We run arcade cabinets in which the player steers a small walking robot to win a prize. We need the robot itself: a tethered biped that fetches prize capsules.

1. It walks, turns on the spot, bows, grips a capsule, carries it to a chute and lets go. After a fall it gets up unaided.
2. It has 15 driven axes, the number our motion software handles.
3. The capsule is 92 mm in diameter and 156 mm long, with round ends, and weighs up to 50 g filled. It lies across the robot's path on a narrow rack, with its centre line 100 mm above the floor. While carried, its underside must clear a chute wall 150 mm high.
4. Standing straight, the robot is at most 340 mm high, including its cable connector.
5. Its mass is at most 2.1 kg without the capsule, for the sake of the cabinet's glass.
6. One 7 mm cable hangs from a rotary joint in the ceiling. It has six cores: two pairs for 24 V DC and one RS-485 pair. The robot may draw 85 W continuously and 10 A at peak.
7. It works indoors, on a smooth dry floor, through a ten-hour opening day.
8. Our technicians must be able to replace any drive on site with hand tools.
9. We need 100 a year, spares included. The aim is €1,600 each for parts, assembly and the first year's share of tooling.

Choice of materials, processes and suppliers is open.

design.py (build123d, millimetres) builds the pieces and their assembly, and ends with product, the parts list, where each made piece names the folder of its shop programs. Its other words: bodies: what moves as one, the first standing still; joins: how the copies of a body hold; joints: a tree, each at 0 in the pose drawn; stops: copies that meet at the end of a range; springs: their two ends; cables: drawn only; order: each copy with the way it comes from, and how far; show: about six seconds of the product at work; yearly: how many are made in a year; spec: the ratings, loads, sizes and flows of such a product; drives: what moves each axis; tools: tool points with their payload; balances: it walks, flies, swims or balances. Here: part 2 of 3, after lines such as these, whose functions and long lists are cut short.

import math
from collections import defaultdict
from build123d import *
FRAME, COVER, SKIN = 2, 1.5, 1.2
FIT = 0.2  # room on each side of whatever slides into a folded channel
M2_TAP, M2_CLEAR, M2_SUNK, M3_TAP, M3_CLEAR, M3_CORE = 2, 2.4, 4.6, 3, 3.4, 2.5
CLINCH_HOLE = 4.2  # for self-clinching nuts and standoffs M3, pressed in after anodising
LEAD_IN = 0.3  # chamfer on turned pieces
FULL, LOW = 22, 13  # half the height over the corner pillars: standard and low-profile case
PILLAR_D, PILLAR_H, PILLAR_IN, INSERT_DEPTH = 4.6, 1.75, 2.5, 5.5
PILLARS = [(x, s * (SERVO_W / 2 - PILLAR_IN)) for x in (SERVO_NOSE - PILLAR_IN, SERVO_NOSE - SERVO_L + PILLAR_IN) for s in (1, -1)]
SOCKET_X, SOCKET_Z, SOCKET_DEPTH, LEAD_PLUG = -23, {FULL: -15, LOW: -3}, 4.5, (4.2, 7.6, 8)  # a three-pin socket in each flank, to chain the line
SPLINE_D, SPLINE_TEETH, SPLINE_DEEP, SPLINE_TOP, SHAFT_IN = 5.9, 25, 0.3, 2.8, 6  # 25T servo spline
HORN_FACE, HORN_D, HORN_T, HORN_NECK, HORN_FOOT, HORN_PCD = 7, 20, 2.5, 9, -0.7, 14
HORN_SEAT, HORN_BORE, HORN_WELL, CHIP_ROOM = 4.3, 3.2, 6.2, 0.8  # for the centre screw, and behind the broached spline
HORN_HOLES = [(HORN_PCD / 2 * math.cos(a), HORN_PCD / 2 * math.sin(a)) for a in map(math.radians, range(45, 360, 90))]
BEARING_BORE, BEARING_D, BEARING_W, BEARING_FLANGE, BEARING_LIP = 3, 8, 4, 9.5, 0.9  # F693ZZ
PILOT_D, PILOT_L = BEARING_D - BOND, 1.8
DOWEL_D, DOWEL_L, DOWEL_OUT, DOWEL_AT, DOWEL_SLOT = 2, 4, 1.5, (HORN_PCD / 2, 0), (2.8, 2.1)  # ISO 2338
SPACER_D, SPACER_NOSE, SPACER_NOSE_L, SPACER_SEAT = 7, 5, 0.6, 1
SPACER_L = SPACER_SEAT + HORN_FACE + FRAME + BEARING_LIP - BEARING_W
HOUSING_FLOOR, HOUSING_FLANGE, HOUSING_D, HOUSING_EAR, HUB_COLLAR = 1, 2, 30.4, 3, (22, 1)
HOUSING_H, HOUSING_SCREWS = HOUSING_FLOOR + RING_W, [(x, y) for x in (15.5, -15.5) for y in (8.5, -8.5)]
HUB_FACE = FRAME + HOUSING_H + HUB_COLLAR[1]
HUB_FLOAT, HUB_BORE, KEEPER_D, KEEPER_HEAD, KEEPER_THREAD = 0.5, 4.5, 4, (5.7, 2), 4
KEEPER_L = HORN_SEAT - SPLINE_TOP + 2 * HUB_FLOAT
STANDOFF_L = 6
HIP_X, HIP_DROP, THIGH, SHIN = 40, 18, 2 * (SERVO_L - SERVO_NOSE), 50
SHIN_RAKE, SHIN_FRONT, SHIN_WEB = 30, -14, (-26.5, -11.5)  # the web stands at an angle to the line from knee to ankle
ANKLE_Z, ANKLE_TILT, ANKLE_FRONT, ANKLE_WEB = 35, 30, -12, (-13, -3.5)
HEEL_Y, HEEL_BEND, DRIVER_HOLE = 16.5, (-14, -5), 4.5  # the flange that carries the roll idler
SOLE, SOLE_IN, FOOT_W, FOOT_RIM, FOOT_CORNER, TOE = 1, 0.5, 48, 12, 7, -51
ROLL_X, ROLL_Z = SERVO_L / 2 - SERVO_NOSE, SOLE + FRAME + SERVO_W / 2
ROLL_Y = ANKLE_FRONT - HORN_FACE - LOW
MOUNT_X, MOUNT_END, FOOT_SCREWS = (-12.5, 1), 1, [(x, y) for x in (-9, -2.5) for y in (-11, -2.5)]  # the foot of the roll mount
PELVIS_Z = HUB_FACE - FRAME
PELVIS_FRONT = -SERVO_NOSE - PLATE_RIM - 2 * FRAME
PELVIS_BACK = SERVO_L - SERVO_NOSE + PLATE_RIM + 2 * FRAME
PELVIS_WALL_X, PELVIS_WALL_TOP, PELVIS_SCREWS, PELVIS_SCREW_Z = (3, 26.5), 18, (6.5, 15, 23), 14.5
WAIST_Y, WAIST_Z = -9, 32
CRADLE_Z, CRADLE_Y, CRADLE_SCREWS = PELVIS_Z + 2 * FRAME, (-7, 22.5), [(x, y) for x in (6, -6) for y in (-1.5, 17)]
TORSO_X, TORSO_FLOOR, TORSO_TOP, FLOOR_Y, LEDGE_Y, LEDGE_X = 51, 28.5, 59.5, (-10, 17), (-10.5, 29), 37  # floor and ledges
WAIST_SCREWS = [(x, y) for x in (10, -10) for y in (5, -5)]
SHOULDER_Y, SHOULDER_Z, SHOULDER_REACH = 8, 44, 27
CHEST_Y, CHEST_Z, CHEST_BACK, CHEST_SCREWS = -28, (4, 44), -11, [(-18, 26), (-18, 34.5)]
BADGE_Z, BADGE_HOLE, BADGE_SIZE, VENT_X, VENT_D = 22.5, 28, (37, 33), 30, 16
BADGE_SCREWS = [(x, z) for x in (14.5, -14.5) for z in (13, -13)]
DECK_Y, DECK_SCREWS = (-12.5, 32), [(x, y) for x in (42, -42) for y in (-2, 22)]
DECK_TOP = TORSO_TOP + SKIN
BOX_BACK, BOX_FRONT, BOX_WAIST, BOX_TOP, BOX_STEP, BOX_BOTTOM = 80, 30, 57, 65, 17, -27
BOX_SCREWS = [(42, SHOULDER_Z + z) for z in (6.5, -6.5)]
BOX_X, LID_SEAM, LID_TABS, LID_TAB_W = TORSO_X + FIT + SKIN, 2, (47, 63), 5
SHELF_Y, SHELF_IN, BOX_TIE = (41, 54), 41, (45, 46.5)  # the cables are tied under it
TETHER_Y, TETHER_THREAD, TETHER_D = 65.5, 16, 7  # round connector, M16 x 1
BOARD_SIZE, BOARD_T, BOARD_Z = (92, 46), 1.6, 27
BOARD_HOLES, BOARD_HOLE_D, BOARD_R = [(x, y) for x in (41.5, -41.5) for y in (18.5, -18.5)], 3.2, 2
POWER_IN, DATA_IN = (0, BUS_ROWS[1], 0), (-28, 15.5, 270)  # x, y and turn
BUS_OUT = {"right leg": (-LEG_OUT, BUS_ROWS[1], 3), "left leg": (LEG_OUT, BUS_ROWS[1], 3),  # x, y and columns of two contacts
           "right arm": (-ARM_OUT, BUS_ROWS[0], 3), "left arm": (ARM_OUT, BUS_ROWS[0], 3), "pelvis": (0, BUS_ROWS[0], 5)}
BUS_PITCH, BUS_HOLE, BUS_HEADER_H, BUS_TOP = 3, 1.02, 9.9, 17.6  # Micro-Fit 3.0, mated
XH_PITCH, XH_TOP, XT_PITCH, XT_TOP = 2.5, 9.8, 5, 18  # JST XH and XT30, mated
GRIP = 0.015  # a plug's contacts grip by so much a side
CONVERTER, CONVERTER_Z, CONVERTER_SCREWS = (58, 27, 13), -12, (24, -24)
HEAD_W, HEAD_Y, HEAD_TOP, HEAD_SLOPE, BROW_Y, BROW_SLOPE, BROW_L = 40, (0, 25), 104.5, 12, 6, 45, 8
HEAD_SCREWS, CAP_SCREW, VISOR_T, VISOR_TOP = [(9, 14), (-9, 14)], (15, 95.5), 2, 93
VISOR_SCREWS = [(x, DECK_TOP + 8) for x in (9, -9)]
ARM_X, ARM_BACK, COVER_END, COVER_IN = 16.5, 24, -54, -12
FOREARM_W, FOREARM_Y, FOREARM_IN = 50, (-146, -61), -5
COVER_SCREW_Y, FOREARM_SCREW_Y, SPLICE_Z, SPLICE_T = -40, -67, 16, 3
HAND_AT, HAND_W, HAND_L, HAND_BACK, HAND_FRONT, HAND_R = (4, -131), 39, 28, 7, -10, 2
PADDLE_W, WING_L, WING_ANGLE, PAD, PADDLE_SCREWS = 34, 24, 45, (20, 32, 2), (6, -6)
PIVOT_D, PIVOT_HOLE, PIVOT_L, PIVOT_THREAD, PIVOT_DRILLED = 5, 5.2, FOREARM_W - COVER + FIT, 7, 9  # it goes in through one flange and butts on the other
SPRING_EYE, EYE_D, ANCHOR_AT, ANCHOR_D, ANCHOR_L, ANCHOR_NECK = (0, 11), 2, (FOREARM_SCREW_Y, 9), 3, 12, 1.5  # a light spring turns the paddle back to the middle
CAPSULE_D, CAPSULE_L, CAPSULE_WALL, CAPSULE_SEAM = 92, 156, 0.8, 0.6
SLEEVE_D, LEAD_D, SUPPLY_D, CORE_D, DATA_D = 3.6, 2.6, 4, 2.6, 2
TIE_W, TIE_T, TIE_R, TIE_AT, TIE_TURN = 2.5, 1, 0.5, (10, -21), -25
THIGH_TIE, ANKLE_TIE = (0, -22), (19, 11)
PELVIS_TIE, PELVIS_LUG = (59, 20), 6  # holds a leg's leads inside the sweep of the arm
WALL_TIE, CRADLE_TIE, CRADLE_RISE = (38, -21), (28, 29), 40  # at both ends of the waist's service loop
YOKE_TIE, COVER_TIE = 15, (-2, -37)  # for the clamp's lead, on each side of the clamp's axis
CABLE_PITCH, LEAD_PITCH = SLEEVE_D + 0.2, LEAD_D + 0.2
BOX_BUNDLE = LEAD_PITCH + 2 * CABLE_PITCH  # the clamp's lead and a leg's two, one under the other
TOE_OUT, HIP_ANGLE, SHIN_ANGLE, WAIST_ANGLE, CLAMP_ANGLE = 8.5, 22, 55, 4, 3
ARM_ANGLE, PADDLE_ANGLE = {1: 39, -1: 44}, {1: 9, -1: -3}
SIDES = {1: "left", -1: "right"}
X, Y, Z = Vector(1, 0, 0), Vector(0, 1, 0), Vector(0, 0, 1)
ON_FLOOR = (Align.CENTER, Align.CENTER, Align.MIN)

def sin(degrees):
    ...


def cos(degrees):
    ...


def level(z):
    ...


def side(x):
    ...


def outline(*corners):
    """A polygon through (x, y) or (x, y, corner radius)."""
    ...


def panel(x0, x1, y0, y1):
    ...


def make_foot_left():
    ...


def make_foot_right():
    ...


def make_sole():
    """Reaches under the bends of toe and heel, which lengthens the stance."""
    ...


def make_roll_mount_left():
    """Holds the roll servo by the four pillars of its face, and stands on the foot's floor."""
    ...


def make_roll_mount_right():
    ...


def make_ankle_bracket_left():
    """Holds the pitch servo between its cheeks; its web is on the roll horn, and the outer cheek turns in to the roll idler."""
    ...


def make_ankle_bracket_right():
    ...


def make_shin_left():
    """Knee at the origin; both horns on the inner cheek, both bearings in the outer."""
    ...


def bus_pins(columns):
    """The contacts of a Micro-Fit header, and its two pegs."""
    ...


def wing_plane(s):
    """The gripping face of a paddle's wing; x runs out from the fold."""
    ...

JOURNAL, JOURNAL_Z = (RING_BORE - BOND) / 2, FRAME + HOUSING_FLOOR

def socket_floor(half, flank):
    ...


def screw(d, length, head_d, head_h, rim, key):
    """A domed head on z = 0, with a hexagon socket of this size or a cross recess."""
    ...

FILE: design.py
def m3_button(length):
    return screw(3, length, 5.7, 1.65, 0.25, 2)


def m2_sunk(length):
    with BuildPart() as part:
        with BuildSketch(Plane.XZ):
            outline((0, -length), (1, -length), (1, -1.24), (2.24, 0), (0, 0))
        revolve(axis=Axis.Z)
        with BuildSketch():
            RegularPolygon(0.65, 6, major_radius=False)
        extrude(amount=-0.9, mode=Mode.SUBTRACT)
    return part.part


def make_keeper_screw():
    """Its shoulder stands on z = 0."""
    with BuildPart() as part:
        with Locations((0, 0, -KEEPER_THREAD)):
            Cylinder(M3_TAP / 2, KEEPER_THREAD, align=ON_FLOOR)
        Cylinder(KEEPER_D / 2, KEEPER_L, align=ON_FLOOR)
        with Locations((0, 0, KEEPER_L)):
            Cylinder(KEEPER_HEAD[0] / 2, KEEPER_HEAD[1], align=ON_FLOOR)
        chamfer(part.edges().sort_by(Axis.Z)[-1], LEAD_IN)
        with BuildSketch(level(KEEPER_L + KEEPER_HEAD[1])):
            RegularPolygon(1, 6, major_radius=False)
        extrude(amount=-1.5, mode=Mode.SUBTRACT)
    return part.part


def make_clinch_nut():
    with BuildPart() as nut:
        with Locations((0, 0, -0.9)):
            Cylinder(CLINCH_HOLE / 2, 0.9, align=ON_FLOOR)
        Cylinder(3.15, 1.5, align=ON_FLOOR)
        Hole(M3_TAP / 2)
    return nut.part


def make_converter():
    with BuildPart() as converter:
        Box(*CONVERTER, align=ON_FLOOR)
        fillet(converter.edges().filter_by(Axis.Z), 2)
        with Locations((0, 0, CONVERTER[2])), GridLocations(4, 0, 10, 1):
            Box(2, CONVERTER[1], 6, mode=Mode.SUBTRACT)  # fins
        with Locations(*[Location((u, 0, 0), (180, 0, 0)) for u in CONVERTER_SCREWS]):
            Hole(M3_TAP / 2, 6)
    return converter.part


def bus_header(columns):
    """Micro-Fit 3.0, upright; the ramp on its side takes the plug's latch."""
    span = (columns - 1) * BUS_PITCH
    with BuildPart() as header:
        Box(span + 6.65, 7.4, BUS_HEADER_H, align=ON_FLOOR)
        with Locations((0, 0, 3)):
            Box(span + 2.6, 5.6, BUS_HEADER_H, align=ON_FLOOR, mode=Mode.SUBTRACT)
        with BuildSketch(side(0)):
            outline((-3.7, 7), (-4.4, 7), (-3.7, 9))
        extrude(amount=0.7, both=True)
        with Locations((0, 0, -3)), Locations(*bus_pins(columns)):
            Cylinder(0.45, 3, align=ON_FLOOR)
    return header.part


def bus_plug(columns):
    span = (columns - 1) * BUS_PITCH
    with BuildPart() as plug:
        with Locations((0, 0, 3.2)):
            Box(span + 2.56, 5.56, BUS_HEADER_H - 3.2, align=ON_FLOOR)
        with Locations((0, 0, BUS_HEADER_H)):
            Box(span + 3.85, 6.85, BUS_TOP - BUS_HEADER_H, align=ON_FLOOR)
        with BuildSketch(side(0)):
            outline((-3, 13), (-4.5, 13), (-4.5, 6.98), (-3.8, 6.98), (-4.5, 5.5), (-5.3, 5.5), (-5.3, 17), (-4.5, 17), (-4.5, 14), (-3, 14))
        extrude(amount=1.7, both=True)
    return plug.part


def make_data_header():
    with BuildPart() as header:
        with BuildSketch():
            panel(-4.95, 4.95, -3.4, 2.35)
        extrude(amount=7)
        with BuildSketch(level(2)):
            panel(-4.1, 4.1, -2.55, 1.55)
        extrude(amount=5, mode=Mode.SUBTRACT)
    return header.part


def make_data_plug():
    with BuildPart() as plug:
        with BuildSketch(level(2)):
            panel(-4.1, 4.1, -2.55, 1.55)
            offset(amount=GRIP, kind=Kind.INTERSECTION)
        extrude(amount=XH_TOP - 2)
    return plug.part


def xt30_outline(inset=0):
    """Square at the plus pole and bevelled at the minus pole."""
    x, y = 5.1 - inset, 2.6 - inset
    outline((x, -y), (x, y), (1.5 - x, y), (-x, y - 1.5), (-x, 1.5 - y), (1.5 - x, -y))


def make_power_header():
    with BuildPart() as header:
        with BuildSketch():
            xt30_outline()
        extrude(amount=10)
        with BuildSketch(level(4)):
            xt30_outline(0.6)
        extrude(amount=6, mode=Mode.SUBTRACT)
        with Locations((0, 0, -3)), GridLocations(XT_PITCH, 0, 2, 1):
            Cylinder(0.8, 3, align=ON_FLOOR)
    return header.part


def make_power_plug():
    with BuildPart() as plug:
        with BuildSketch(level(4)):
            xt30_outline(0.6 - GRIP)
        extrude(amount=6)
        with BuildSketch(level(10)):
            xt30_outline()
        extrude(amount=XT_TOP - 10)
    return plug.part


TETHER_PINS = [(0, 0), *[(3.8 * sin(a), -3.8 * cos(a)) for a in range(0, 360, 72)]]  # GX16, 6 pins
SOCKET_FRONT, SOCKET_BACK, SOCKET_BORE, SOCKET_CUPS, SOCKET_FLANGE, SOCKET_NUT, RING_Z = 11.5, -7.5, 13.2, -12, (20, 2.5), (18, 2), 4.5


def make_socket():
    """z = 0 is the underside of the rear box's top."""
    with BuildPart() as shell:
        with Locations((0, 0, SOCKET_BACK)):
            Cylinder(TETHER_THREAD / 2, SOCKET_FRONT - SOCKET_BACK, align=ON_FLOOR)
        chamfer(shell.edges().sort_by(Axis.Z)[-1], 0.4)
        with Locations((0, 0, SKIN)):
            Cylinder(SOCKET_FLANGE[0] / 2, SOCKET_FLANGE[1], align=ON_FLOOR)
        chamfer(shell.edges().filter_by(GeomType.CIRCLE).group_by(SortBy.RADIUS)[-1].sort_by(Axis.Z)[-1], 0.5)
        Hole(SOCKET_BORE / 2)
        with Locations((0, SOCKET_BORE / 2, 1)):
            Box(2.2, 1.2, SOCKET_FRONT, align=ON_FLOOR, mode=Mode.SUBTRACT)  # keyway
    return shell.part


def make_socket_insert():
    with BuildPart() as insert:
        with Locations((0, 0, SOCKET_BACK)):
            Cylinder(SOCKET_BORE / 2 + GRIP, 1 - SOCKET_BACK, align=ON_FLOOR)
        with Locations((0, 0, SOCKET_CUPS)), Locations(*TETHER_PINS):
            Cylinder(0.5, 21.5, align=ON_FLOOR)
    return insert.part


def make_socket_nut():
    with BuildPart() as nut:
        with BuildSketch():
            RegularPolygon(SOCKET_NUT[0] / 2, 6, major_radius=False)
        extrude(amount=SOCKET_NUT[1])
        Hole(TETHER_THREAD / 2)
    return nut.part


def make_plug():
    """In the socket's coordinates: sleeve, collar, body, neck and cable clamp."""
    with BuildPart() as plug:
        with BuildSketch(Plane.XZ):
            outline((0, 1.2), (6.45, 1.2), (6.45, SOCKET_FRONT), (7.3, SOCKET_FRONT), (7.3, SOCKET_FRONT + 1.2), (6.45, SOCKET_FRONT + 1.2), (6.45, 15),
                    (8, 15), (8, 35, 1), (6, 37), (6, 44, 0.8), (0, 44))
        revolve(axis=Axis.Z)
        with Locations((0, 6.25, 1.2)):
            Box(1.8, 1.2, 10, align=ON_FLOOR)  # key
        with Locations((0, 0, 41)):
            Box(17, 5, 4)
            with Locations(*[Location((s * 6.7, 0, 0), (90, 0, 0)) for s in (1, -1)]):
                Cylinder(1.5, 4, align=ON_FLOOR)  # heads of the clamp's screws
        with Locations(Location((0, -7.5, 19), (90, 0, 0))):
            Cylinder(1.4, 1.3, align=ON_FLOOR)  # head of the screw that locks the body
        with Locations((0, 0, 44)):
            Hole(TETHER_D / 2, 24)
        with Locations(*TETHER_PINS):
            Cylinder(0.53, 10, align=ON_FLOOR, mode=Mode.SUBTRACT)
    return plug.part


def make_plug_ring():
    with BuildPart() as part:
        with BuildSketch(Plane.XZ):
            outline((8, RING_Z), (10.5, RING_Z, 0.5), (10.5, RING_Z + 3), (9.8, RING_Z + 3.6), (10.5, RING_Z + 4.2), (10.5, 14.8, 1), (6.55, 14.8), (6.55, SOCKET_FRONT + 1.2), (8, SOCKET_FRONT + 1.2))
        revolve(axis=Axis.Z)
        with Locations((0, 0, RING_Z + 6.7)), PolarLocations(10.5, 30):
            Box(0.6, 0.8, 4, mode=Mode.SUBTRACT)  # knurl
    return part.part


def cable_tie(across, deep):
    """Drawn tight round cables and the wall beside them; they run along z, and the head is on the +x side."""
    length, width = deep + 0.4, across + 0.6
    with BuildPart() as tie:
        with BuildSketch():
            RectangleRounded(length + 2 * TIE_T, width + 2 * TIE_T, TIE_R + TIE_T)
            RectangleRounded(length, width, TIE_R, mode=Mode.SUBTRACT)
        extrude(amount=TIE_W / 2, both=True)
        with Locations((length / 2 + 1.8, 0, 0)):
            Box(3.6, 5, 4.7)
    return tie.part


def make_capsule():
    with BuildPart() as capsule:
        with BuildSketch(Plane.XZ):
            SlotOverall(CAPSULE_L, CAPSULE_D, rotation=90)
            SlotOverall(CAPSULE_L - 2 * CAPSULE_WALL, CAPSULE_D - 2 * CAPSULE_WALL, rotation=90, mode=Mode.SUBTRACT)
            split(bisect_by=Plane.YZ)
            with Locations((CAPSULE_D / 2, 0)):
                Rectangle(CAPSULE_SEAM, CAPSULE_SEAM, mode=Mode.SUBTRACT)  # where its halves meet
        revolve(axis=Axis.Z)
    return capsule.part


# ---------------------------------------------------------------- where every copy goes

places = defaultdict(list)
bodies = defaultdict(list, pelvis=[])
joins, joints, drives = [], [], []
# The thread lock comes dry on the screws, so none runs into a bearing. It would crack the acrylic visor, whose screws have a nylon patch.
SERVO_SCREW, NOSE_SCREW, HORN_SCREW, HOUSING_SCREW, TRIM_SCREW, PELVIS_SCREW, FOOT_SCREW, BUTTON_SCREW, IDLER_SCREW, HEEL_SCREW, KEEPER_SCREW = (
    f"{use} screw, thread lock" for use in ("Servo", "Nose", "Horn", "Housing", "Trim", "Pelvis", "Foot", "Button", "Idler", "Heel", "Keeper"))
VISOR_SCREW = "Visor screw, nylon patch"
# All servos have one motor. Those of the knees and the waist, which carry the most, are geared a third lower.
SERVOS = {"Servo": (FULL, 1), "Knee servo": (FULL, 4 / 3), "Low servo": (LOW, 1), "Waist servo": (LOW, 4 / 3)}  # half height and gearing
STALL, RATED, FREE_SPEED, STALL_AMPS = 1.47, 0.6, 375, 2


def at(origin=(0, 0, 0), z=Z, x=None):
    return Plane(origin, x_dir=x, z_dir=z).location


def point(frame, *xyz):
    return [round(v, 4) for v in (frame * Pos(*xyz)).position]


def way(frame, direction):
    return [round(v, 6) for v in (frame * Pos(direction)).position - frame.position]


def put(piece, body, *spots):
    """Places copies of a piece on a body, and gives their names."""
    names = [f"{piece}-{len(places[piece]) + k + 1}" for k in range(len(spots))]
    places[piece] += spots
    bodies[body] += names
    return names


def step(names, frame=Pos(), direction=Z, travel=25):
    return {"put": names, "from": way(frame, direction), "travel": travel}


def fit(piece, body, frame, direction=Z, travel=25):
    return step(put(piece, body, frame), frame, direction, travel)


def screws(piece, body, face, spots=((0, 0),)):
    """Screws whose heads bear on this face."""
    return step(put(piece, body, *[face * Pos(*p) for p in spots]), face, Z, 18)


def clinch_nuts(sheet, body, face, spots=((0, 0),)):
    """Nuts pressed into a sheet; their bodies stand on this face."""
    nuts = step(put("Clinch nut", body, *[face * Pos(*p) for p in spots]), face, Z, 6)
    joins.extend([nut, f"{sheet}-1", "press"] for nut in nuts["put"])
    return nuts


def group(name, *steps):
    return {"group": name, "steps": list(steps)}


def idler_bearing(seat, carrier, rider, cheek):
    rings = put("Idler bearing outer", rider, seat) + put("Idler bearing inner", carrier, seat)
    joins.append([rings[0], cheek, "glue"])
    return step(rings, seat, Z, 8)


class Drive:
    """A servo and the joint that it turns. Its case stands in frame on one body; its horn is on another, with the dowel toward key."""

    def __init__(self, name, kind, frame, case_body, horn_body, key):
        self.name, self.frame, self.case_body, self.horn_body = name, frame, case_body, horn_body
        self.half, self.gearing = SERVOS[kind]
        self.face, self.back = frame * Pos(0, 0, self.half), frame * Rot(180, 0, 0) * Pos(0, 0, self.half)
        self.output = at(self.face.position, way(frame, Z), way(frames[horn_body], key))
        self.unit = put(kind, case_body, frame) + put(kind + " output", horn_body, self.output)

    def joint(self, on, moves, axis, limits, pose, speed):
        """Limits, working speed and lasting torque are estimates; the peak is the servo's stall torque."""
        joints.append({"name": self.name, "type": "hinge", "on": on, "moves": moves, "at": point(self.frame, 0, 0, 0), "axis": axis, "range": [v - pose for v in limits]})
        drives.append({"joint": self.name, "by": self.unit, "rated": round(RATED * self.gearing, 2), "peak": round(STALL * self.gearing, 2), "speed": speed, "brake": False})

    def case_screws(self, *faces, grip=FRAME):
        return [screws(SERVO_SCREW, self.case_body, face * Pos(0, 0, grip), PILLARS) for face in faces]

    def dowelled(self, piece, height):
        """A horn or hub with its dowel pressed in."""
        self.seat = self.output * Pos(0, 0, height)
        horn, dowel = fit(piece, self.horn_body, self.output), fit("Dowel", self.horn_body, self.seat * Pos(*DOWEL_AT, DOWEL_OUT - DOWEL_L), travel=5)
        joins.append([dowel["put"][0], horn["put"][0], "press"])
        return horn, dowel

    def onto_spline(self, *steps):
        name = f"{self.name} horn"
        return [group(name, *steps), step([f"@{name}"], self.output, Z, 10)]

    def horn(self):
        return [*self.onto_spline(*self.dowelled("Horn", HORN_FACE)), screws(BUTTON_SCREW, self.horn_body, self.output * Pos(0, 0, HORN_SEAT))]

    def hub(self):
        """The screws of the face, and over them the housing with its bearing and the hub. The keeper screw seats on the spline, and touches the hub only if a bond lets go."""
        sheet, seat = self.face * Pos(0, 0, FRAME), self.face * Pos(0, 0, JOURNAL_Z)
        housing, (hub, dowel) = fit("Bearing housing", self.case_body, sheet), self.dowelled("Hub", HUB_FACE)
        rings = put("Ring bearing outer", self.case_body, seat) + put("Ring bearing inner", self.horn_body, seat)
        joins.extend([[rings[0], housing["put"][0], "glue"], [rings[1], hub["put"][0], "glue"]])
        return [screws(NOSE_SCREW, self.case_body, sheet, PILLARS[:2]), screws(SERVO_SCREW, self.case_body, sheet, PILLARS[2:]),
                *self.onto_spline(housing, step(rings, seat, Z, 8), hub, dowel), screws(HOUSING_SCREW, self.case_body, sheet * Pos(0, 0, HOUSING_FLANGE), HOUSING_SCREWS),
                screws(KEEPER_SCREW, self.horn_body, self.output * Pos(0, 0, SPLINE_TOP))]

    def horn_screws(self):
        return screws(HORN_SCREW, self.horn_body, self.seat * Pos(0, 0, FRAME), HORN_HOLES)

    def over_pilot(self, names, sign, frame, direction, travel):
        """A fork and this servo come together a little off their place along the axis, and then slide home on the pilot."""
        return {"put": names, "path": [way(self.face, Z * sign * (PILOT_L + FIT)), way(frame, direction * travel)]}

    def idler(self, cheek):
        """Screw, bearing and spacer go in as one, after the link is fast on its horn."""
        foot, name = self.back * Pos(0, 0, -SPACER_SEAT), f"{self.name} idler"
        seat = foot * Pos(0, 0, SPACER_L)
        return [group(name, fit("Idler spacer", self.case_body, foot), idler_bearing(seat, self.case_body, self.horn_body, cheek),
                      screws(IDLER_SCREW, self.case_body, seat * Pos(0, 0, BEARING_W))), step([f"@{name}"], foot, Z, 18)]

    def socket(self, flank):
        return self.frame * socket_floor(self.half, flank)

    def plug(self, flank):
        """Those in the trunk come up between the pelvis and the rear box."""
        socket = self.socket(flank)
        plug, path = put("Lead plug", self.case_body, socket), [way(socket, Z * (SOCKET_DEPTH + 2))]
        if self.case_body in ("pelvis", "torso"):
            path += [way(PELVIS, Y * (PELVIS_BACK - 2 - socket.position.Y)), way(PELVIS, Vector(0, 30, -80))]
        joins.append([plug[0], self.unit[0], "snap"])
        return {"put": plug, "path": path}


PELVIS = Pos(0, 0, ANKLE_Z + SHIN * cos(SHIN_ANGLE) + THIGH * cos(HIP_ANGLE) + HIP_DROP)
TORSO = PELVIS * Pos(0, WAIST_Y, WAIST_Z) * Rot(WAIST_ANGLE, 0, 0)
frames = {"pelvis": PELVIS, "torso": TORSO}
servos = {}


def leg(s):
    """Places one leg on its half of the pelvis, and gives the steps that build it."""
    name = SIDES[s]
    hip, thigh, shin, ankle, foot = (f"{name} {link}" for link in ("hip", "thigh", "shin", "ankle", "foot"))
    frames[hip] = PELVIS * Pos(s * HIP_X, 0, 0) * Rot(0, 0, s * TOE_OUT)
    frames[thigh] = frames[hip] * Pos(0, 0, -HIP_DROP) * Rot(-HIP_ANGLE, 0, 0)
    frames[shin] = frames[thigh] * Pos(0, 0, -THIGH) * Rot(HIP_ANGLE + SHIN_ANGLE - SHIN_RAKE, 0, 0)
    frames[ankle] = frames[shin] * Rot(SHIN_RAKE, 0, 0) * Pos(0, 0, -SHIN) * Rot(-SHIN_ANGLE, 0, 0)
    frames[foot] = frames[ankle] * Pos(0, 0, -ANKLE_Z)
    tilted, across = frames[ankle] * Rot(ANKLE_TILT, 0, 0), way(frames[hip], X)

    yaw = Drive(f"{name} hip yaw", "Servo", PELVIS * at((s * HIP_X, 0, HUB_FACE + FULL), -Z, -Y), "pelvis", hip, s * X)
    pitch = Drive(f"{name} hip pitch", "Servo", frames[thigh] * at(z=s * X, x=Z), thigh, hip, s * Y)
    knee = Drive(f"{name} knee", "Knee servo", frames[thigh] * at((0, 0, -THIGH), -s * X, -Z), thigh, shin, Y)
    tip = Drive(f"{name} ankle pitch", "Servo", tilted * at(z=-s * X, x=-Z), ankle, shin, Y)
    roll = Drive(f"{name} ankle roll", "Low servo", frames[foot] * at((s * ROLL_X, ROLL_Y, ROLL_Z), Y, s * X), foot, ankle, s * X)
    yaw.joint("pelvis", hip, [0, 0, s], (-10, 30), TOE_OUT, 120)
    pitch.joint(hip, thigh, [-v for v in across], (-30, 90), HIP_ANGLE, 180)
    knee.joint(thigh, shin, across, (0, 110), HIP_ANGLE + SHIN_ANGLE, 180)
    tip.joint(shin, ankle, [-v for v in across], (-60, 62), SHIN_ANGLE, 180)
    roll.joint(ankle, foot, way(frames[foot], s * Y), (-25, 25), 0, 120)
    servos.update({d.name: d for d in (yaw, pitch, knee, tip, roll)})

    tray = fit(f"Foot {name}", foot, frames[foot], -Z)
    sole = step(put("Sole", foot, frames[foot] * at((0, 0, 0 if s > 0 else SOLE), s * Z, s * X)), direction=-Z, travel=8)
    joins.append([sole["put"][0], tray["put"][0], "glue"])
    hip_yoke = step(put("Hip yoke", hip, frames[hip] * at((0, 0, -HIP_DROP), Z, s * X)), direction=-Z, travel=12)
    shin_copy, heel = put(f"Shin {name}", shin, frames[shin]), frames[foot] * at((s * ROLL_X, HEEL_Y, ROLL_Z), Y)
    bracket, post, heel_seat = fit(f"Ankle bracket {name}", ankle, frames[ankle]), fit("Standoff", ankle, heel, -Z, 8), heel * Pos(0, 0, STANDOFF_L)
    joins.append([post["put"][0], bracket["put"][0], "press"])
    return group(
        f"{name} leg",
        step(yaw.unit), fit(f"Pelvis half {name}", "pelvis", PELVIS, -Z), *yaw.hub(), hip_yoke, yaw.horn_screws(),
        group(thigh, step(pitch.unit), step(knee.unit, frames[thigh], -Z), fit("Thigh plate", thigh, pitch.face), *pitch.case_screws(pitch.face), *knee.case_screws(knee.back),
              fit("Thigh plate", thigh, pitch.back), *pitch.case_screws(pitch.back), *knee.case_screws(knee.face), *pitch.horn(), *knee.horn(), pitch.plug(s), knee.plug(s)),
        pitch.over_pilot([f"@{thigh}"], -1, PELVIS, -Z, 35), pitch.horn_screws(), *pitch.idler(hip_yoke["put"][0]),
        knee.over_pilot(shin_copy, 1, frames[shin], -Y, 55), knee.horn_screws(), *knee.idler(shin_copy[0]),
        group(ankle, step(roll.unit), fit(f"Roll mount {name}", foot, frames[foot], Y), *roll.case_screws(roll.face), *roll.horn(),
              group(f"{name} bracket", bracket, post), step([f"@{name} bracket"], frames[ankle], Y), roll.horn_screws(),
              step(tip.unit, tilted, Y, 45), *tip.case_screws(tip.face, tip.back, grip=FIT + FRAME),
              tray, screws(FOOT_SCREW, foot, frames[foot] * at((0, 0, SOLE), -Z, X), [(s * x, -y) for x, y in FOOT_SCREWS]),
              idler_bearing(heel_seat, ankle, foot, tray["put"][0]), screws(HEEL_SCREW, ankle, heel_seat * Pos(0, 0, BEARING_W)),
              sole, *tip.horn(), tip.plug(s), roll.plug(-s)),
        tip.over_pilot([f"@{ankle}"], -1, frames[shin], -Z, 55), tip.horn_screws(), *tip.idler(shin_copy[0]))


def trunk():
    """Waist, torso frame and shoulder servos."""
    waist = servos["waist"] = Drive("waist", "Waist servo", PELVIS * at((0, WAIST_Y, WAIST_Z), X, -Y), "pelvis", "torso", Y)
    waist.joint("pelvis", "torso", [1, 0, 0], (-20, 70), WAIST_ANGLE, 90)
    steps = [fit("Torso frame", "torso", TORSO), clinch_nuts("Torso frame", "torso", TORSO * Pos(0, 0, TORSO_FLOOR + FRAME), WAIST_SCREWS),
             nuts_under("Torso frame", TORSO_TOP - FRAME, DECK_SCREWS), *side_nuts("Torso frame", TORSO_X - FRAME, BOX_SCREWS)]
    for s, name in SIDES.items():  # an arm swings past its leg with the clamp opened by 10 degrees
        shoulder, frame = f"{name} shoulder", TORSO * at((s * (TORSO_X - FRAME - FULL), SHOULDER_Y, SHOULDER_Z), s * X, -Y)
        frames[shoulder] = TORSO * Pos(s * (TORSO_X - FRAME + HUB_FACE + SHOULDER_REACH), SHOULDER_Y, SHOULDER_Z) * Rot(-ARM_ANGLE[s], 0, 0)
        lift = servos[shoulder] = Drive(shoulder, "Servo", frame, "torso", shoulder, Z)
        lift.joint("torso", shoulder, [-1, 0, 0], (-90, 180), ARM_ANGLE[s], 120)
        steps += [{"put": lift.unit, "path": [way(TORSO, -s * 3.5 * X), way(TORSO, 60 * Y)]}, *lift.hub()]
    waist_yoke = fit("Waist yoke", "torso", TORSO, -Z)
    return [fit("Waist cradle", "pelvis", PELVIS), clinch_nuts("Waist cradle", "pelvis", PELVIS * Pos(0, 0, CRADLE_Z + FRAME), CRADLE_SCREWS),
            step(waist.unit), *waist.case_screws(waist.face, waist.back, grip=FIT + FRAME), *waist.horn(),
            group("torso", *steps, waist_yoke, screws(BUTTON_SCREW, "torso", TORSO * at((0, 0, TORSO_FLOOR - FRAME), -Z, X), WAIST_SCREWS)),
            waist.over_pilot(["@torso"], 1, TORSO, Z, 40), waist.horn_screws(), *waist.idler(waist_yoke["put"][0]),
            fit("Pelvis bridge", "pelvis", PELVIS, -Z), screws(BUTTON_SCREW, "pelvis", PELVIS * at((0, 0, CRADLE_Z - FRAME), -Z, -X), CRADLE_SCREWS)]


def pelvis_screws():
    return [screws(PELVIS_SCREW, "pelvis", PELVIS * at((0, y, PELVIS_SCREW_Z), out * Y, X), [(s * x, 0) for x in PELVIS_SCREWS for s in SIDES])
            for y, out in ((PELVIS_FRONT, -1), (PELVIS_BACK, 1))]


def side_screws(piece, x, spots):
    """The same screws in both sides of the torso."""
    return [screws(piece, "torso", TORSO * at((s * x, 0, 0), s * X, Y), [(y, s * z) for y, z in spots]) for s in SIDES]


def side_nuts(sheet, x, spots):
    return [clinch_nuts(sheet, "torso", TORSO * at((s * x, 0, 0), -s * X, Y), [(y, -s * z) for y, z in spots]) for s in SIDES]


def nuts_under(sheet, z, spots):
    return clinch_nuts(sheet, "torso", TORSO * at((0, 0, z), -Z, -X), spots)


TETHER = TORSO * Pos(0, TETHER_Y, BOX_TOP - SKIN)
BOARD = TORSO * at((0, BOX_BACK - STANDOFF_L, BOARD_Z), -Y, X)
POWER = TORSO * at((0, BOX_BACK - SKIN, CONVERTER_Z), -Y, X)


def on_board(x, y, turn=0):
    return BOARD * Pos(x, y, BOARD_T) * Rot(0, 0, turn)


def connectors(kind, hold, *spots):
    """Headers soldered to the board, and the plugs in them."""
    headers, plugs = (put(f"{kind} {half}", "torso", *[on_board(*spot) for spot in spots]) for half in ("header", "plug"))
    joins.extend([header, "Control board-1", "solder"] for header in headers)
    joins.extend([plug, header, hold] for plug, header in zip(plugs, headers))
    return step(headers, BOARD, Z, 10), step(plugs, BOARD, Z, 12)


def covers():
    """Waist plate, deck with the head, and the rear box with the electrics."""
    box = fit("Rear box", "torso", TORSO)
    standoffs = step(put("Standoff", "torso", *[BOARD * Pos(x, y, -STANDOFF_L) for x, y in BOARD_HOLES]), BOARD, -Z, 10)
    joins.extend([name, box["put"][0], "press"] for name in standoffs["put"])
    joins.append(["Socket insert-1", "Socket-1", "press"])
    headers, plugs = zip(connectors("Bus", "snap", *[spot[:2] for name, spot in BUS_OUT.items() if name != "pelvis"]), connectors("Pelvis", "snap", BUS_OUT["pelvis"][:2]),
                         connectors("Power", "press", POWER_IN), connectors("Data", "press", DATA_IN))
    return [
        group("waist plate", fit("Waist plate", "torso", TORSO), *side_nuts("Waist plate", TORSO_X - FRAME - FIT - SKIN, CHEST_SCREWS),
              fit("Name plate", "torso", TORSO * at((0, CHEST_Y + SKIN, BADGE_Z), Y, X)),
              screws(TRIM_SCREW, "torso", TORSO * at((0, CHEST_Y, BADGE_Z), -Y, X), BADGE_SCREWS)),
        step(["@waist plate"], TORSO, -Y), *side_screws(BUTTON_SCREW, TORSO_X, CHEST_SCREWS),
        group("deck", fit("Deck", "torso", TORSO), nuts_under("Deck", TORSO_TOP, HEAD_SCREWS)), step(["@deck"], TORSO), screws(BUTTON_SCREW, "torso", TORSO * Pos(0, 0, DECK_TOP), DECK_SCREWS),
        fit("Head", "torso", TORSO), screws(BUTTON_SCREW, "torso", TORSO * Pos(0, 0, DECK_TOP + COVER), HEAD_SCREWS),
        fit("Visor", "torso", TORSO * at((0, HEAD_Y[0] + VISOR_T, 0), -Y, X)), screws(VISOR_SCREW, "torso", TORSO * at((0, HEAD_Y[0], 0), -Y, X), VISOR_SCREWS),
        fit("Head cap", "torso", TORSO, Z, 45), *side_screws(TRIM_SCREW, HEAD_W / 2, [CAP_SCREW]),
        group("rear box", box, standoffs, step(put("Socket", "torso", TETHER) + put("Socket insert", "torso", TETHER), TETHER, Z, 16),
              fit("Socket nut", "torso", TETHER * Pos(0, 0, -SOCKET_NUT[1]), -Z, 14),
              group("board", fit("Control board", "torso", BOARD), *headers), {"put": ["@board"], "path": [way(BOARD, 4 * Z), way(BOARD, -85 * Y)]}, screws(BUTTON_SCREW, "torso", BOARD * Pos(0, 0, BOARD_T), BOARD_HOLES),
              fit("Converter", "torso", POWER, travel=30), screws(BUTTON_SCREW, "torso", POWER * Rot(180, 0, 0) * Pos(0, 0, SKIN), [(u, 0) for u in CONVERTER_SCREWS]), *plugs),
        step(["@rear box"], TORSO, Y, 40), *side_screws(BUTTON_SCREW, BOX_X, BOX_SCREWS)]


# The hand rocks until its rounded corner meets the inside of the arm's web.
HAND_CORNER = (HAND_BACK - HAND_R, HAND_L / 2 - HAND_R)
HAND_ROCK = math.degrees(math.asin((ARM_X - COVER - HAND_AT[0] - HAND_R) / math.hypot(*HAND_CORNER)) - math.atan2(*HAND_CORNER))
PAD_MIDDLE = WING_L - PAD[0] / 2
stops, springs, pads = [], [], {}

def arm(s):
    """Both arms are built of the same pieces; the right one's lie the other way up."""
    name = SIDES[s]
    shoulder, limb, hand = (f"{name} {link}" for link in ("shoulder", "arm", "hand"))
    frames[limb] = frames[shoulder] * Rot(0, 0, s * CLAMP_ANGLE)
    shell = frames[limb] * at(z=s * Z, x=s * X)
    palm = frames[hand] = shell * Pos(*HAND_AT) * Rot(0, 0, PADDLE_ANGLE[s])
    clamp = servos[f"{name} clamp"] = Drive(f"{name} clamp", "Servo", frames[limb] * Rot(0, 0, 90), limb, shoulder, s * Y)
    clamp.joint(shoulder, limb, way(shell, Z), (-15, 60), CLAMP_ANGLE, 90)

    yoke_step = fit("Shoulder yoke", shoulder, frames[shoulder] * at(z=-s * X, x=Z), -Z, 12)
    channel, bracket, paddle = fit("Arm channel", limb, shell, X), fit("Hand bracket", hand, palm), fit("Paddle", hand, palm, -X)
    ends = (palm, palm * Rot(180, 0, 0))
    bushes = [fit("Hand bush", hand, end * Pos(0, 0, HAND_W / 2), travel=6) for end in ends]
    seats = [at((HAND_FRONT - FRAME, 0, 0), -X, Y), *[wing_plane(k).location * Pos(PAD_MIDDLE, 0) for k in (1, -1)]]
    pads[s] = [fit("Grip pad", hand, palm * seat, travel=6) for seat in seats]
    pin = palm * Pos(0, 0, COVER - FOREARM_W / 2 + PIVOT_L / 2)
    post = shell * at((ARM_X - COVER, *ANCHOR_AT), -X)
    splice, anchor = fit("Splice plate", limb, shell * at((ARM_X - COVER - SPLICE_T, 0, 0), X, Y)), fit("Spring anchor", limb, post, travel=8)
    neck, eye = point(post, 0, 0, ANCHOR_L - ANCHOR_NECK), point(palm, *SPRING_EYE, HAND_W / 2 - FRAME / 2)
    spring = put("Hand spring", limb, at(neck, Vector(eye) - Vector(neck)))
    springs.append({"copy": spring[0], "from": [limb, neck], "to": [hand, eye]})
    joins.extend([pad["put"][0], paddle["put"][0], "glue"] for pad in pads[s])
    joins.extend([bush["put"][0], bracket["put"][0], "press"] for bush in bushes)
    joins.append([anchor["put"][0], splice["put"][0], "press"])
    rock = [k * HAND_ROCK - PADDLE_ANGLE[s] for k in (-1, 1)]
    joints.append({"name": f"{name} paddle", "type": "hinge", "on": limb, "moves": hand, "at": point(palm, 0, 0, 0), "axis": way(palm, Z), "range": rock, "holds_by": "load"})
    stops.extend({"joint": f"{name} paddle", "at": end, "between": bracket["put"] + channel["put"]} for end in rock)

    def splice_screws(y):
        return screws(BUTTON_SCREW, limb, shell * at((ARM_X, y, 0), X, Y), [(0, SPLICE_Z), (0, -SPLICE_Z)])

    # The pivot's first screw is its head: a key in it holds the pin while the second is driven.
    return [
        yoke_step, servos[shoulder].horn_screws(),
        group(limb, fit("Shoulder cover", limb, shell), step(clamp.unit, shell, Y, 60), *clamp.case_screws(clamp.face, clamp.back, grip=FIT + COVER), *clamp.horn(),
              group(f"{name} splice", splice, anchor), step([f"@{name} splice"], shell, -X), splice_screws(COVER_SCREW_Y), channel, splice_screws(FOREARM_SCREW_Y),
              group(hand, bracket, paddle, screws(TRIM_SCREW, hand, palm * at((HAND_FRONT + FRAME, 0, 0), X, Y), [(0, v) for v in PADDLE_SCREWS]), *pads[s], *bushes),
              step([f"@{hand}"], shell, -X),
              group(f"{name} pivot", fit("Hand pivot", limb, pin), screws(BUTTON_SCREW, limb, pin * Pos(0, 0, PIVOT_L / 2))), step([f"@{name} pivot"], palm, Z, 55),
              screws(BUTTON_SCREW, limb, ends[1] * Pos(0, 0, FOREARM_W / 2)), step(spring, shell, -X)),
        clamp.over_pilot([f"@{limb}"], -1, shell, X, 40), clamp.horn_screws(), *clamp.idler(yoke_step["put"][0])]


order = trunk()
for s in SIDES:
    order += [leg(s), step([f"@{SIDES[s]} leg"], direction=-Z, travel=60)]
order += pelvis_screws() + covers() + arm(1) + arm(-1)
# The rear box comes with the harnesses plugged into its board. Their servo ends go in now, and come out first for service.
FED_AT = {"waist": -1, **{f"{name} {axis}": flank * s for s, name in SIDES.items()
                          for axis, flank in (("hip yaw", 1), ("hip pitch", -1), ("ankle pitch", -1), ("shoulder", 1), ("clamp", 1))}}  # the flank of each servo
order += [servos[name].plug(flank) for name, flank in FED_AT.items()]
order.append(step(put("Plug", "torso", TETHER) + put("Plug ring", "torso", TETHER), TETHER, Z, 16))

# The capsule lies end to end between the wings of the two paddles.
GRIP_X, GRIP_Z, DROP = -66, {1: -11.5, -1: 6}, 145
grip = [Vector(point(frames[f"{name} hand"], GRIP_X, 0, GRIP_Z[s])) for s, name in SIDES.items()]
CAPSULE = at((grip[0] + grip[1]) / 2, grip[0] - grip[1])
order.append(step(put("Capsule", "capsule", CAPSULE), frames["right arm"], Z, 80))
joints.append({"name": "prize", "type": "slide", "on": "right shoulder", "moves": "capsule", "at": point(CAPSULE, 0, 0, 0),
               "axis": way(frames["right arm"], -Z), "range": [0, DROP], "loose": True})


# ---------------------------------------------------------------- harness

SHEATH, RED, ORANGE, BROWN = "black rubber", "#a8433a plastic", "#c4692d plastic", "#7a3f2a plastic"
TIED_OFF = SLEEVE_D / 2 + 0.2
SHIN_CABLE_X, THIGH_CABLE_X, ANKLE_CABLE_X = FULL + HORN_FACE + FRAME + TIED_OFF, FULL + FRAME + TIED_OFF, FULL + FIT - TIED_OFF
YOKE_CABLE_Z, COVER_CABLE_Z = -(FULL + HORN_FACE + FRAME + LEAD_PITCH / 2), -(FULL + FIT + COVER + LEAD_PITCH / 2)
CRADLE_WALL, UP_CRADLE = LOW + FIT + FRAME / 2, (0, -cos(CRADLE_RISE), sin(CRADLE_RISE))
cables = []


def terminal(body, place, across=0):
    """Where a cable leaves a plug: body, point and direction."""
    return body, Vector(point(place, 0, across, 0)), Vector(way(place, Z))


def at_servo(name, flank=None):
    return terminal(servos[name].case_body, servos[name].socket(flank or FED_AT[name]) * Pos(0, 0, LEAD_PLUG[2]))


def at_branch(name, along, row=0):
    return terminal("torso", on_board(*BUS_OUT[name][:2]) * Pos(along, row * BUS_PITCH / 2, BUS_TOP))


def over(body, s, *spots):
    """Points of a body's left side, or their mirror images on the right."""
    return [(body, (s * x, y, z), None) for x, y, z in spots]


def tied(body, spot, direction):
    """A point where a tie or its neighbour gives the cable its way."""
    return [(body, tuple(spot), Vector(way(frames[body], Vector(direction).normalized())))]


def cable(d, finish, start, stop, *runs):
    """From one terminal to the other through points of the bodies, as a springy spline lies."""
    run = [spot for stretch in runs for spot in stretch]
    spots = [start[1], *[Vector(point(frames[body], *xyz)) for body, xyz, _ in run], stop[1]]
    chords = [b - a for a, b in zip(spots, spots[1:])]
    ways = [start[2], *[Vector() for _ in run], -stop[2]]
    for _ in range(10):
        for k, (a, b) in enumerate(zip(chords, chords[1:]), 1):
            ways[k] = run[k - 1][2] or ((a.normalized() * 3 - ways[k - 1]) / a.length + (b.normalized() * 3 - ways[k + 1]) / b.length).normalized()
    carriers = [start[0], *[body for body, *_ in run], stop[0]]
    through = [[body, [round(v, 2) for v in p], [round(v, 3) for v in w]] for body, p, w in zip(carriers, spots, ways)]
    cables.append({"d": d, "finish": finish, "through": through})


def tie(piece, body, spot, along, head, sheet):
    """A cable tie, through two slots of a sheet."""
    copy = put(piece, body, frames[body] * at(spot, along, head))
    joins.append([copy[0], sheet, "linked"])  # and drawn tight
    order.insert(-1, {"put": copy, "in_place": "tied"})


def under_shelf(s, drop):
    """A lead in the box's tie, so far under the shelf."""
    return tied("torso", (s * BOX_TIE[0], BOX_TIE[1], BOX_STEP - drop), s * X)


def on_lug(s, layer):
    """A leg's lead in the tie on the pelvis."""
    return tied("pelvis", (s * PELVIS_TIE[0], PELVIS_TIE[1], PELVIS_Z + FRAME + (layer + 0.5) * CABLE_PITCH), -Y)


def on_back_wall(s, layer):
    return tied("torso", (s * WALL_TIE[0], BOX_BACK - SKIN - (layer + 0.5) * LEAD_PITCH, WALL_TIE[1]), -Z)


def on_cradle(s, face):
    """A lead in the tie of a cradle's wall, on its outer face (1) or its inner (-1)."""
    return tied("pelvis", (s * (CRADLE_WALL + face * (FRAME + LEAD_PITCH) / 2), *CRADLE_TIE), UP_CRADLE)


def wire_leg(s):
    """Two sleeved leads run side by side past the hip. The left pair bows outward; the right pair bows forward."""
    name = SIDES[s]
    hip, thigh, shin, ankle, foot = (f"{name} {link}" for link in ("hip", "thigh", "shin", "ankle", "foot"))
    down_shin = (0, sin(TIE_TURN), -cos(TIE_TURN))
    # From the box in a loop that lets the waist bend, through the tie on the pelvis, down to the thigh's tie, and round the thigh's back into the hip servo.
    # From the pelvis to the thigh it is one free loop of 103, which takes the hip's yaw and pitch on bends of 3.5 diameters or more.
    cable(SLEEVE_D, SHEATH, at_branch(f"{name} leg", s * CABLE_PITCH / 2), at_servo(f"{name} hip pitch"),
          over("torso", s, (21, 47.5, 21), (26, 43.5, 17.5), (36, 44.5, 12.5)), under_shelf(s, LEAD_PITCH + CABLE_PITCH / 2),
          over("torso", s, (74, 51.5, 13), (80, 63, 7)), over("pelvis", s, (61, 55.5, 14.5)), on_lug(s, 0),
          over("pelvis", s, {1: (60, 10.5, 11.5), -1: (58, 10, 11.5)}[s]), over(hip, s, {1: (32, -12.5, 13.5), -1: (22.5, -13.5, 11.5)}[s]),
          over(thigh, s, *{1: [(41, -25.5, 6), (32.5, -19.5, -17.5)], -1: [(26.5, -23, -20.5), (27, -8, -22.5)]}[s]), tied(thigh, (s * THIGH_CABLE_X, *THIGH_TIE), Y),
          over(thigh, s, (25, 20.5, -22.5), (8.5, 31.5, -23), (-9.5, 27, -23)))
    # The link to the knee crosses the thigh's front below the sweep of the hip yoke
    cable(LEAD_D, RED, at_servo(f"{name} hip pitch", s), at_servo(f"{name} knee", s), over(thigh, s, (-12, -21.5, -22), (0, -27.5, -21), (12.5, -24, -31.5)))
    # On past the knee to the shin's tie, round a slack loop behind the shin's cheek, and up through the ankle's tie.
    # Its 156 from the pelvis to the shin stay slack with the leg straight, swung back and turned in.
    cable(SLEEVE_D, SHEATH, at_branch(f"{name} leg", -s * CABLE_PITCH / 2), at_servo(f"{name} ankle pitch"),
          over("torso", s, (18, 45.5, 19.5), (23.5, 42.5, 14.5), (34, 45.5, 8.5)), under_shelf(s, BOX_BUNDLE - CABLE_PITCH / 2),
          over("torso", s, (76, 48.5, 9.5), (80.5, 60, 2.5)), over("pelvis", s, (68, 54, 17.5)), on_lug(s, 1),
          over("pelvis", s, {1: (72, -1.5, 16), -1: (63.5, 0.5, 16)}[s]), over(hip, s, {1: (41, -15.5, -4), -1: (31.5, -25, -3.5)}[s]),
          over(thigh, s, *{1: [(34, 3, -11), (36.5, 29, -27)], -1: [(27, -31, -31), (36, -4, -52)]}[s]), tied(shin, (s * SHIN_CABLE_X, *TIE_AT), down_shin),
          over(ankle, s, (39, -15, -12.5), (44, 2, -22), (36.5, 23, -17.5), (22, 22, -3)), tied(ankle, (s * ANKLE_CABLE_X, *ANKLE_TIE), Z),
          over(ankle, s, (18.5, 18, 20.5), (16, 11, 27.5)))
    # The link to the roll servo stays bowed over the roll's whole range
    cable(LEAD_D, ORANGE, at_servo(f"{name} ankle pitch", s), at_servo(f"{name} ankle roll", -s), over(ankle, s, (9, -33, 11), (-9, -31, 13), (-14, -30, 7)))
    tie("Box tie", "torso", (s * BOX_TIE[0], BOX_TIE[1], BOX_STEP + (SKIN - BOX_BUNDLE) / 2), X, -Z, "Rear box-1")
    tie("Pelvis tie", "pelvis", (s * PELVIS_TIE[0], PELVIS_TIE[1], PELVIS_Z + FRAME / 2 + CABLE_PITCH), Y, Z, f"Pelvis half {name}-1")
    tie("Cable tie", thigh, (s * (THIGH_CABLE_X - FRAME / 2), *THIGH_TIE), Y, s * X, f"Thigh plate-{2 - s}")
    tie("Cable tie", shin, (s * (SHIN_CABLE_X - FRAME / 2), *TIE_AT), down_shin, s * X, f"Shin {name}-1")
    tie("Cable tie", ankle, (s * (ANKLE_CABLE_X + FRAME / 2), *ANKLE_TIE), Z, -s * X, f"Ankle bracket {name}-1")


def wire_arm(s):
    """The clamp's lead has one loop for the shoulder, from the box's tie to the yoke's, and one for the clamp, from there to the cover's."""
    name, copy = SIDES[s], 1 if s > 0 else 2
    shoulder, limb = f"{name} shoulder", f"{name} arm"
    on_yoke, on_cover = Vector(-s * YOKE_TIE, 0, YOKE_CABLE_Z), Vector(s * COVER_TIE[0], COVER_TIE[1], COVER_CABLE_Z)
    cable(LEAD_D, BROWN, at_branch(limb, 0, -1), at_servo(shoulder), over("torso", s, (23, 43, 10.5), (16.5, 37.5, 17.5), (13.5, 34.5, 21.5)))
    cable(LEAD_D, BROWN, at_branch(limb, 0, 1), at_servo(f"{name} clamp"), over("torso", s, (31, 50, 13), (38.5, 46, 15.5)), under_shelf(s, LEAD_PITCH / 2),
          over("torso", s, (81, 49, 15.5), (91, 42.5, 12.5)), over(shoulder, s, (23.5, 20.5, -36.5), (-12.5, 27.5, -35.5)), tied(shoulder, on_yoke, -Y),
          over(shoulder, s, (-2, -18, -39.5)), over(limb, s, (11.5, -25, -39), (12.5, -33.5, -30.5)), tied(limb, on_cover, -s * X),
          over(limb, s, (-16, -39, -27), (-23.5, -34, -24), (-23, -27, -18.5)))
    tie("Lead tie", shoulder, on_yoke + Z * (FRAME / 2), Y, -Z, f"Shoulder yoke-{copy}")
    tie("Cover tie", limb, on_cover + Z * (COVER / 2), X, -Z, f"Shoulder cover-{copy}")


def wire_pelvis():
    """The leads of the waist and the hip yaws hang in a service loop under the rear box. Its ties are on the box's back wall and on the waist cradle"""
    cable(LEAD_D, SHEATH, at_branch("pelvis", 1.5 * BUS_PITCH), at_servo("waist"), over("torso", 1, (8.5, 46.5, 12), (37, 62.5, -2), (38, 67, -5.5), (37, 73, -13)), on_back_wall(1, 1),
          over("torso", 1, (35, 72.5, -44), (11, 61.5, -55.5)), over("pelvis", 1, (8, 43.5, 4)), on_cradle(1, -1),
          over("pelvis", 1, (11.5, 24.5, 35), (11, 23.5, 51), (6.5, 20, 55), (0.5, 16, 53.5)))
    for s, name in SIDES.items():
        cable(LEAD_D, SHEATH, at_branch("pelvis", 0 if s > 0 else -1.5 * BUS_PITCH), at_servo(f"{name} hip yaw"),
              over("torso", s, *{1: [(5, 46, 10), (19.5, 48, 7.5), (26.5, 59.5, 4), (35.5, 73.5, -3)], -1: [(8, 46.5, 11.5), (29, 49, 5), (37.5, 69, -3.5)]}[s]), on_back_wall(s, 0),
              over("torso", s, (35.5, 75.5, -44.5), (15, 61.5, -58.5)), over("pelvis", s, (15, 44.5, 5)), on_cradle(s, 1), over("pelvis", s, (16.5, 24.5, 34), (19.5, 23, 42)))
    tie("Wall tie", "torso", (WALL_TIE[0], BOX_BACK - SKIN / 2 - LEAD_PITCH, WALL_TIE[1]), Z, -Y, "Rear box-1")
    tie("Cover tie", "torso", (-WALL_TIE[0], BOX_BACK - (SKIN + LEAD_PITCH) / 2, WALL_TIE[1]), Z, -Y, "Rear box-1")
    tie("Cradle tie", "pelvis", (CRADLE_WALL, *CRADLE_TIE), UP_CRADLE, X, "Waist cradle-1")
    tie("Lead tie", "pelvis", (-CRADLE_WALL - LEAD_PITCH / 2, *CRADLE_TIE), UP_CRADLE, -X, "Waist cradle-1")


def wire_rear_box():
    """24 V to the converter, and 6 V and data to the board"""
    pins = TETHER * Pos(0, 0, SOCKET_CUPS) * Rot(180, 0, 0)
    outlet, inlet, power = POWER * Pos(-24, 0, CONVERTER[2]), POWER * Pos(24, 0, CONVERTER[2]), on_board(*POWER_IN) * Pos(0, 0, XT_TOP)
    cable(SUPPLY_D, RED, terminal("torso", pins, 3), terminal("torso", inlet), over("torso", 1, (8, 60.5, 37.5), (26, 59.5, 34.5), (44.5, 60.5, 25), (46, 52.5, 5.5), (30.5, 52.5, -8.5)))
    cable(CORE_D, RED, terminal("torso", outlet, -2), terminal("torso", power * Pos(XT_PITCH / 2, 0)), over("torso", 1, (-22.5, 60.5, -13), (0.5, 54, -1), (3.5, 45, 6.5), (3, 44.5, 16)))
    cable(CORE_D, SHEATH, terminal("torso", outlet, 2), terminal("torso", power * Pos(-XT_PITCH / 2, 0)), over("torso", 1, (-22, 60, -9.5), (-8, 54, -2.5), (0.5, 44.5, 8.5), (-1, 45, 17)))
    cable(DATA_D, SHEATH, terminal("torso", pins * Pos(*TETHER_PINS[5])), terminal("torso", on_board(*DATA_IN) * Pos(0, -1, XH_TOP)),
          over("torso", -1, (5, 60.5, 39), (21.5, 51, 38.5)))


for s in SIDES:
    wire_leg(s)
    wire_arm(s)
wire_pelvis()
wire_rear_box()
cable(TETHER_D, SHEATH, terminal("torso", TETHER * Pos(0, 0, 40)), terminal("torso", TORSO * at((-110, 75, 229), (4, 0, -3))),
      over("torso", -1, (1.5, 67, 126), (17, 70, 151), (43, 72, 177), (77, 73, 205)))



ALUMINIUM = {"material": "aluminium 5052-H32", "finish": "aluminium"}
SHEET_PIECES = ["Foot left", "Foot right", "Ankle bracket left", "Ankle bracket right", "Roll mount left", "Roll mount right", "Shin left", "Shin right", "Thigh plate",
                "Hip yoke", "Shoulder yoke", "Waist yoke", "Pelvis half left", "Pelvis half right", "Pelvis bridge", "Waist cradle", "Torso frame", "Waist plate", "Name plate", "Deck",
                "Rear box", "Head", "Head cap", "Shoulder cover", "Arm channel", "Splice plate", "Hand bracket", "Paddle"]


def made(name, **words):
    return {name: {"folder": name.lower().replace(" ", "_"), **words}}


def tapped(d, pitch, start, end, male=False):
    return {"male": male, "d": d, "pitch": pitch, "from": list(start), "to": list(end)}


def servo_pieces(kind):
    half, gearing = SERVOS[kind]
    threads = [tapped(2, 0.4, (x, y, s * half), (x, y, s * (half - INSERT_DEPTH))) for x, y in PILLARS for s in (1, -1)]
    threads.append(tapped(3, 0.5, (0, 0, SPACER_SEAT - half), (0, 0, 7.5 - half)))
    text, grams = ("serial robot servo 40 x 20 x 40.5", 59) if half == FULL else ("low-profile serial robot servo 40 x 20 x 22.5", 46)
    name = (f"{text}, 6 V, {STALL * gearing:.2f} N m stall, {FREE_SPEED / gearing:.0f} deg/s, 300 deg of travel, {STALL_AMPS} A, "
            "steel gears, ball bearings, potentiometer, two sockets, brass inserts in its corners")
    return {kind: {"bought": name, "material": "PA6-GF30", "finish": "black plastic", "grams": grams - 1.4, "threads": threads},
            kind + " output": {"bought": name, "material": "steel", "finish": "steel", "grams": 1.4, "threads": [tapped(3, 0.5, (0, 0, SPLINE_TOP), (0, 0, SPLINE_TOP - 6.5))]}}


BLACK = "blackened steel"
IDLER_BEARING = "flanged ball bearing F693ZZ 3 x 8 x 4"
RING_BEARING = "thin ball bearing 6704ZZ 20 x 27 x 4"
SOCKET = "round panel socket GX16, M16 x 1, 6 pins, 125 V, 5 A"
PLUG = "round cable plug with clamp, to fit GX16, 6 contacts, 125 V, 5 A"
pieces = {
    **{name: words for piece in SHEET_PIECES for name, words in made(piece, **ALUMINIUM).items()},
    **made("Sole", material="ABS", finish="black plastic"),
    **made("Visor", material="acrylic", finish="#3f86e0 plastic"),
    **made("Grip pad", material="rubber NBR", finish="black rubber"),
    **made("Hand bush", material="acetal (POM)", finish="black plastic"),
    **{name: words for piece in ("Hand pivot", "Idler spacer", "Horn", "Hub") for name, words in made(piece, material="aluminium 7075-T6", finish="aluminium").items()},
    **made("Bearing housing", material="aluminium 6061-T6", finish="aluminium"),
    **made("Hand spring", material="stainless steel 304", finish="steel"),
    **made("Control board", material="FR4", finish="green plastic"),
    **{name: words for kind in SERVOS for name, words in servo_pieces(kind).items()},
    "Lead plug": {"bought": "latching crimp plug, 3 pins, 2.5 mm pitch, 5 A", "material": "PA6", "finish": "black plastic", "grams": 0.4},
    "Ring bearing outer": {"bought": RING_BEARING, "material": "steel", "finish": "steel", "grams": 3.5},
    "Ring bearing inner": {"bought": RING_BEARING, "material": "steel", "finish": "steel", "grams": 2.2},
    "Idler bearing outer": {"bought": IDLER_BEARING, "material": "steel", "finish": "steel", "grams": 0.7},
    "Idler bearing inner": {"bought": IDLER_BEARING, "material": "steel", "finish": "steel", "grams": 0.2},
    SERVO_SCREW: {"bought": "ISO7045 M2x6", "finish": BLACK},
    NOSE_SCREW: {"bought": "ISO10642 M2x6", "finish": BLACK},
    HORN_SCREW: {"bought": "ISO7045 M2x5", "finish": BLACK},
    HOUSING_SCREW: {"bought": "ISO7045 M2x5", "finish": BLACK},
    TRIM_SCREW: {"bought": "ISO7045 M2x4", "finish": BLACK},
    VISOR_SCREW: {"bought": "ISO7045 M2x4", "finish": BLACK},
    FOOT_SCREW: {"bought": "ISO10642 M2x4", "finish": BLACK},
    BUTTON_SCREW: {"bought": "ISO7380 M3x6", "finish": BLACK},
    PELVIS_SCREW: {"bought": "ISO7045 M2x4", "finish": "zinc steel"},
    IDLER_SCREW: {"bought": "ISO7380 M3x16", "finish": "zinc steel"},
    HEEL_SCREW: {"bought": "ISO7380 M3x10", "finish": "zinc steel"},
    KEEPER_SCREW: {"bought": f"low-head shoulder screw M3 x {KEEPER_THREAD}, shoulder {KEEPER_D} x {KEEPER_L:g}, hexagon socket", "material": "steel", "finish": BLACK,
                   "threads": [tapped(3, 0.5, (0, 0, 0), (0, 0, -KEEPER_THREAD), True)]},
    "Dowel": {"bought": "ISO2338 2x4"},
    "Spring anchor": {"bought": "grooved pin with neck 3 x 12, steel, DIN 1469", "material": "steel", "finish": "steel"},
    "Clinch nut": {"bought": "CLINCH M3"},
    "Standoff": {"bought": "STANDOFF M3x6"},
    "Converter": {"bought": "DC-DC converter module 24 V to 6 V, 15 A lasting, 35 A peak, with fuse and a current limit that cuts back to 12.7 A after 1 s", "material": "aluminium", "finish": "black paint", "grams": 45,
                  "threads": [tapped(3, 0.5, (u, 0, 0), (u, 0, 6)) for u in CONVERTER_SCREWS]},
    "Bus header": {"bought": "header Micro-Fit 3.0 43045-0612, 6 pins, 5 A each", "material": "PA6", "finish": "black plastic", "grams": 1.1},
    "Bus plug": {"bought": "latching crimp plug Micro-Fit 3.0 43025-0600, 6 contacts, 5 A each", "material": "PA6", "finish": "black plastic", "grams": 1},
    "Pelvis header": {"bought": "header Micro-Fit 3.0 43045-1012, 10 pins, 5 A each", "material": "PA6", "finish": "black plastic", "grams": 1.7},
    "Pelvis plug": {"bought": "latching crimp plug Micro-Fit 3.0 43025-1000, 10 contacts, 5 A each", "material": "PA6", "finish": "black plastic", "grams": 1.5},
    "Data header": {"bought": "header JST XH B3B-XH-A, 3 pins", "material": "PA6", "finish": "white plastic", "grams": 0.3},
    "Data plug": {"bought": "crimp plug JST XH XHP-3, 3 contacts", "material": "PA6", "finish": "white plastic", "grams": 0.3},
    "Power header": {"bought": "header XT30UPB-M, 15 A lasting, 30 A peak", "material": "PA6", "finish": "yellow plastic", "grams": 0.8},
    "Power plug": {"bought": "plug XT30U-F, 15 A lasting, 30 A peak", "material": "PA6", "finish": "yellow plastic", "grams": 0.9},
    "Socket": {"bought": SOCKET, "material": "zinc alloy, nickel plated", "finish": "nickel", "grams": 9.6,
               "threads": [tapped(TETHER_THREAD, 1, (0, 0, z), (0, 0, end), True) for z, end in ((SKIN, SOCKET_BACK), (SKIN + SOCKET_FLANGE[1], SOCKET_FRONT))]},
    "Socket insert": {"bought": SOCKET, "material": "phenolic", "finish": "black plastic", "grams": 1.9},
    "Socket nut": {"bought": "panel nut M16 x 1 of the GX socket, set with thread lock", "material": "brass, nickel plated", "finish": "nickel", "grams": 1.4,
                   "threads": [tapped(TETHER_THREAD, 1, (0, 0, 0), (0, 0, SOCKET_NUT[1]))]},
    "Plug": {"bought": PLUG, "material": "brass, nickel plated", "finish": "nickel", "grams": 18},
    "Plug ring": {"bought": PLUG, "material": "brass, nickel plated", "finish": "nickel", "grams": 6, "threads": [tapped(TETHER_THREAD, 1, (0, 0, RING_Z), (0, 0, SOCKET_FRONT + 1.2))]},
    **{f"{use} tie": {"bought": "black cable tie 2.5 x 100, 80 N", "material": "PA6", "finish": "black plastic", "grams": 0.3}
       for use in ("Cable", "Box", "Pelvis", "Lead", "Cover", "Wall", "Cradle")},
    "Capsule": {"bought": f"prize capsule {CAPSULE_D} x {CAPSULE_L}", "material": "PS", "finish": "clear", "grams": 35, "prop": True},
}


def stride(name):
    """One leg lifts, swings out and forward, and comes down again."""
    axes = [f"{name} {axis}" for axis in ("hip yaw", "hip pitch", "knee", "ankle pitch", "ankle roll")]
    return [{"move": dict(zip(axes, angles)), "seconds": 0.4} for angles in ((6, 30, 30, 0, -6), (15, 40, 15, -25, 6), (0, 0, 0, 0, 0))]


def both(axis, angle):
    return {f"{name} {axis}": angle for name in SIDES.values()}


show = [*stride("left"), *stride("right"),
        {"move": {**both("shoulder", 35), "waist": -8}, "seconds": 0.8},
        {"move": {**both("shoulder", 8), "waist": 48, **both("hip pitch", 13), **both("knee", 3.5), **both("ankle pitch", -9.5)}, "seconds": 1.4},
        {"move": both("clamp", 25), "seconds": 0.6},
        {"move": {"prize": DROP}, "seconds": 0.4},
        {"move": both("clamp", 45), "seconds": 0.5}]


def copies(piece, shape):
    return [place * shape for place in places[piece]]


if __name__ == "__main__":
    assembly = Compound(children=[
        *copies("Foot left", make_foot_left()),  # Foot left
        *copies("Foot right", make_foot_right()),  # Foot right
        *copies("Sole", make_sole()),  # Sole
        *copies("Ankle bracket left", make_ankle_bracket_left()),  # Ankle bracket left
        *copies("Ankle bracket right", make_ankle_bracket_right()),  # Ankle bracket right
        *copies("Roll mount left", make_roll_mount_left()),  # Roll mount left
        *copies("Roll mount right", make_roll_mount_right()),  # Roll mount right
        *copies("Shin left", make_shin_left()),  # Shin left
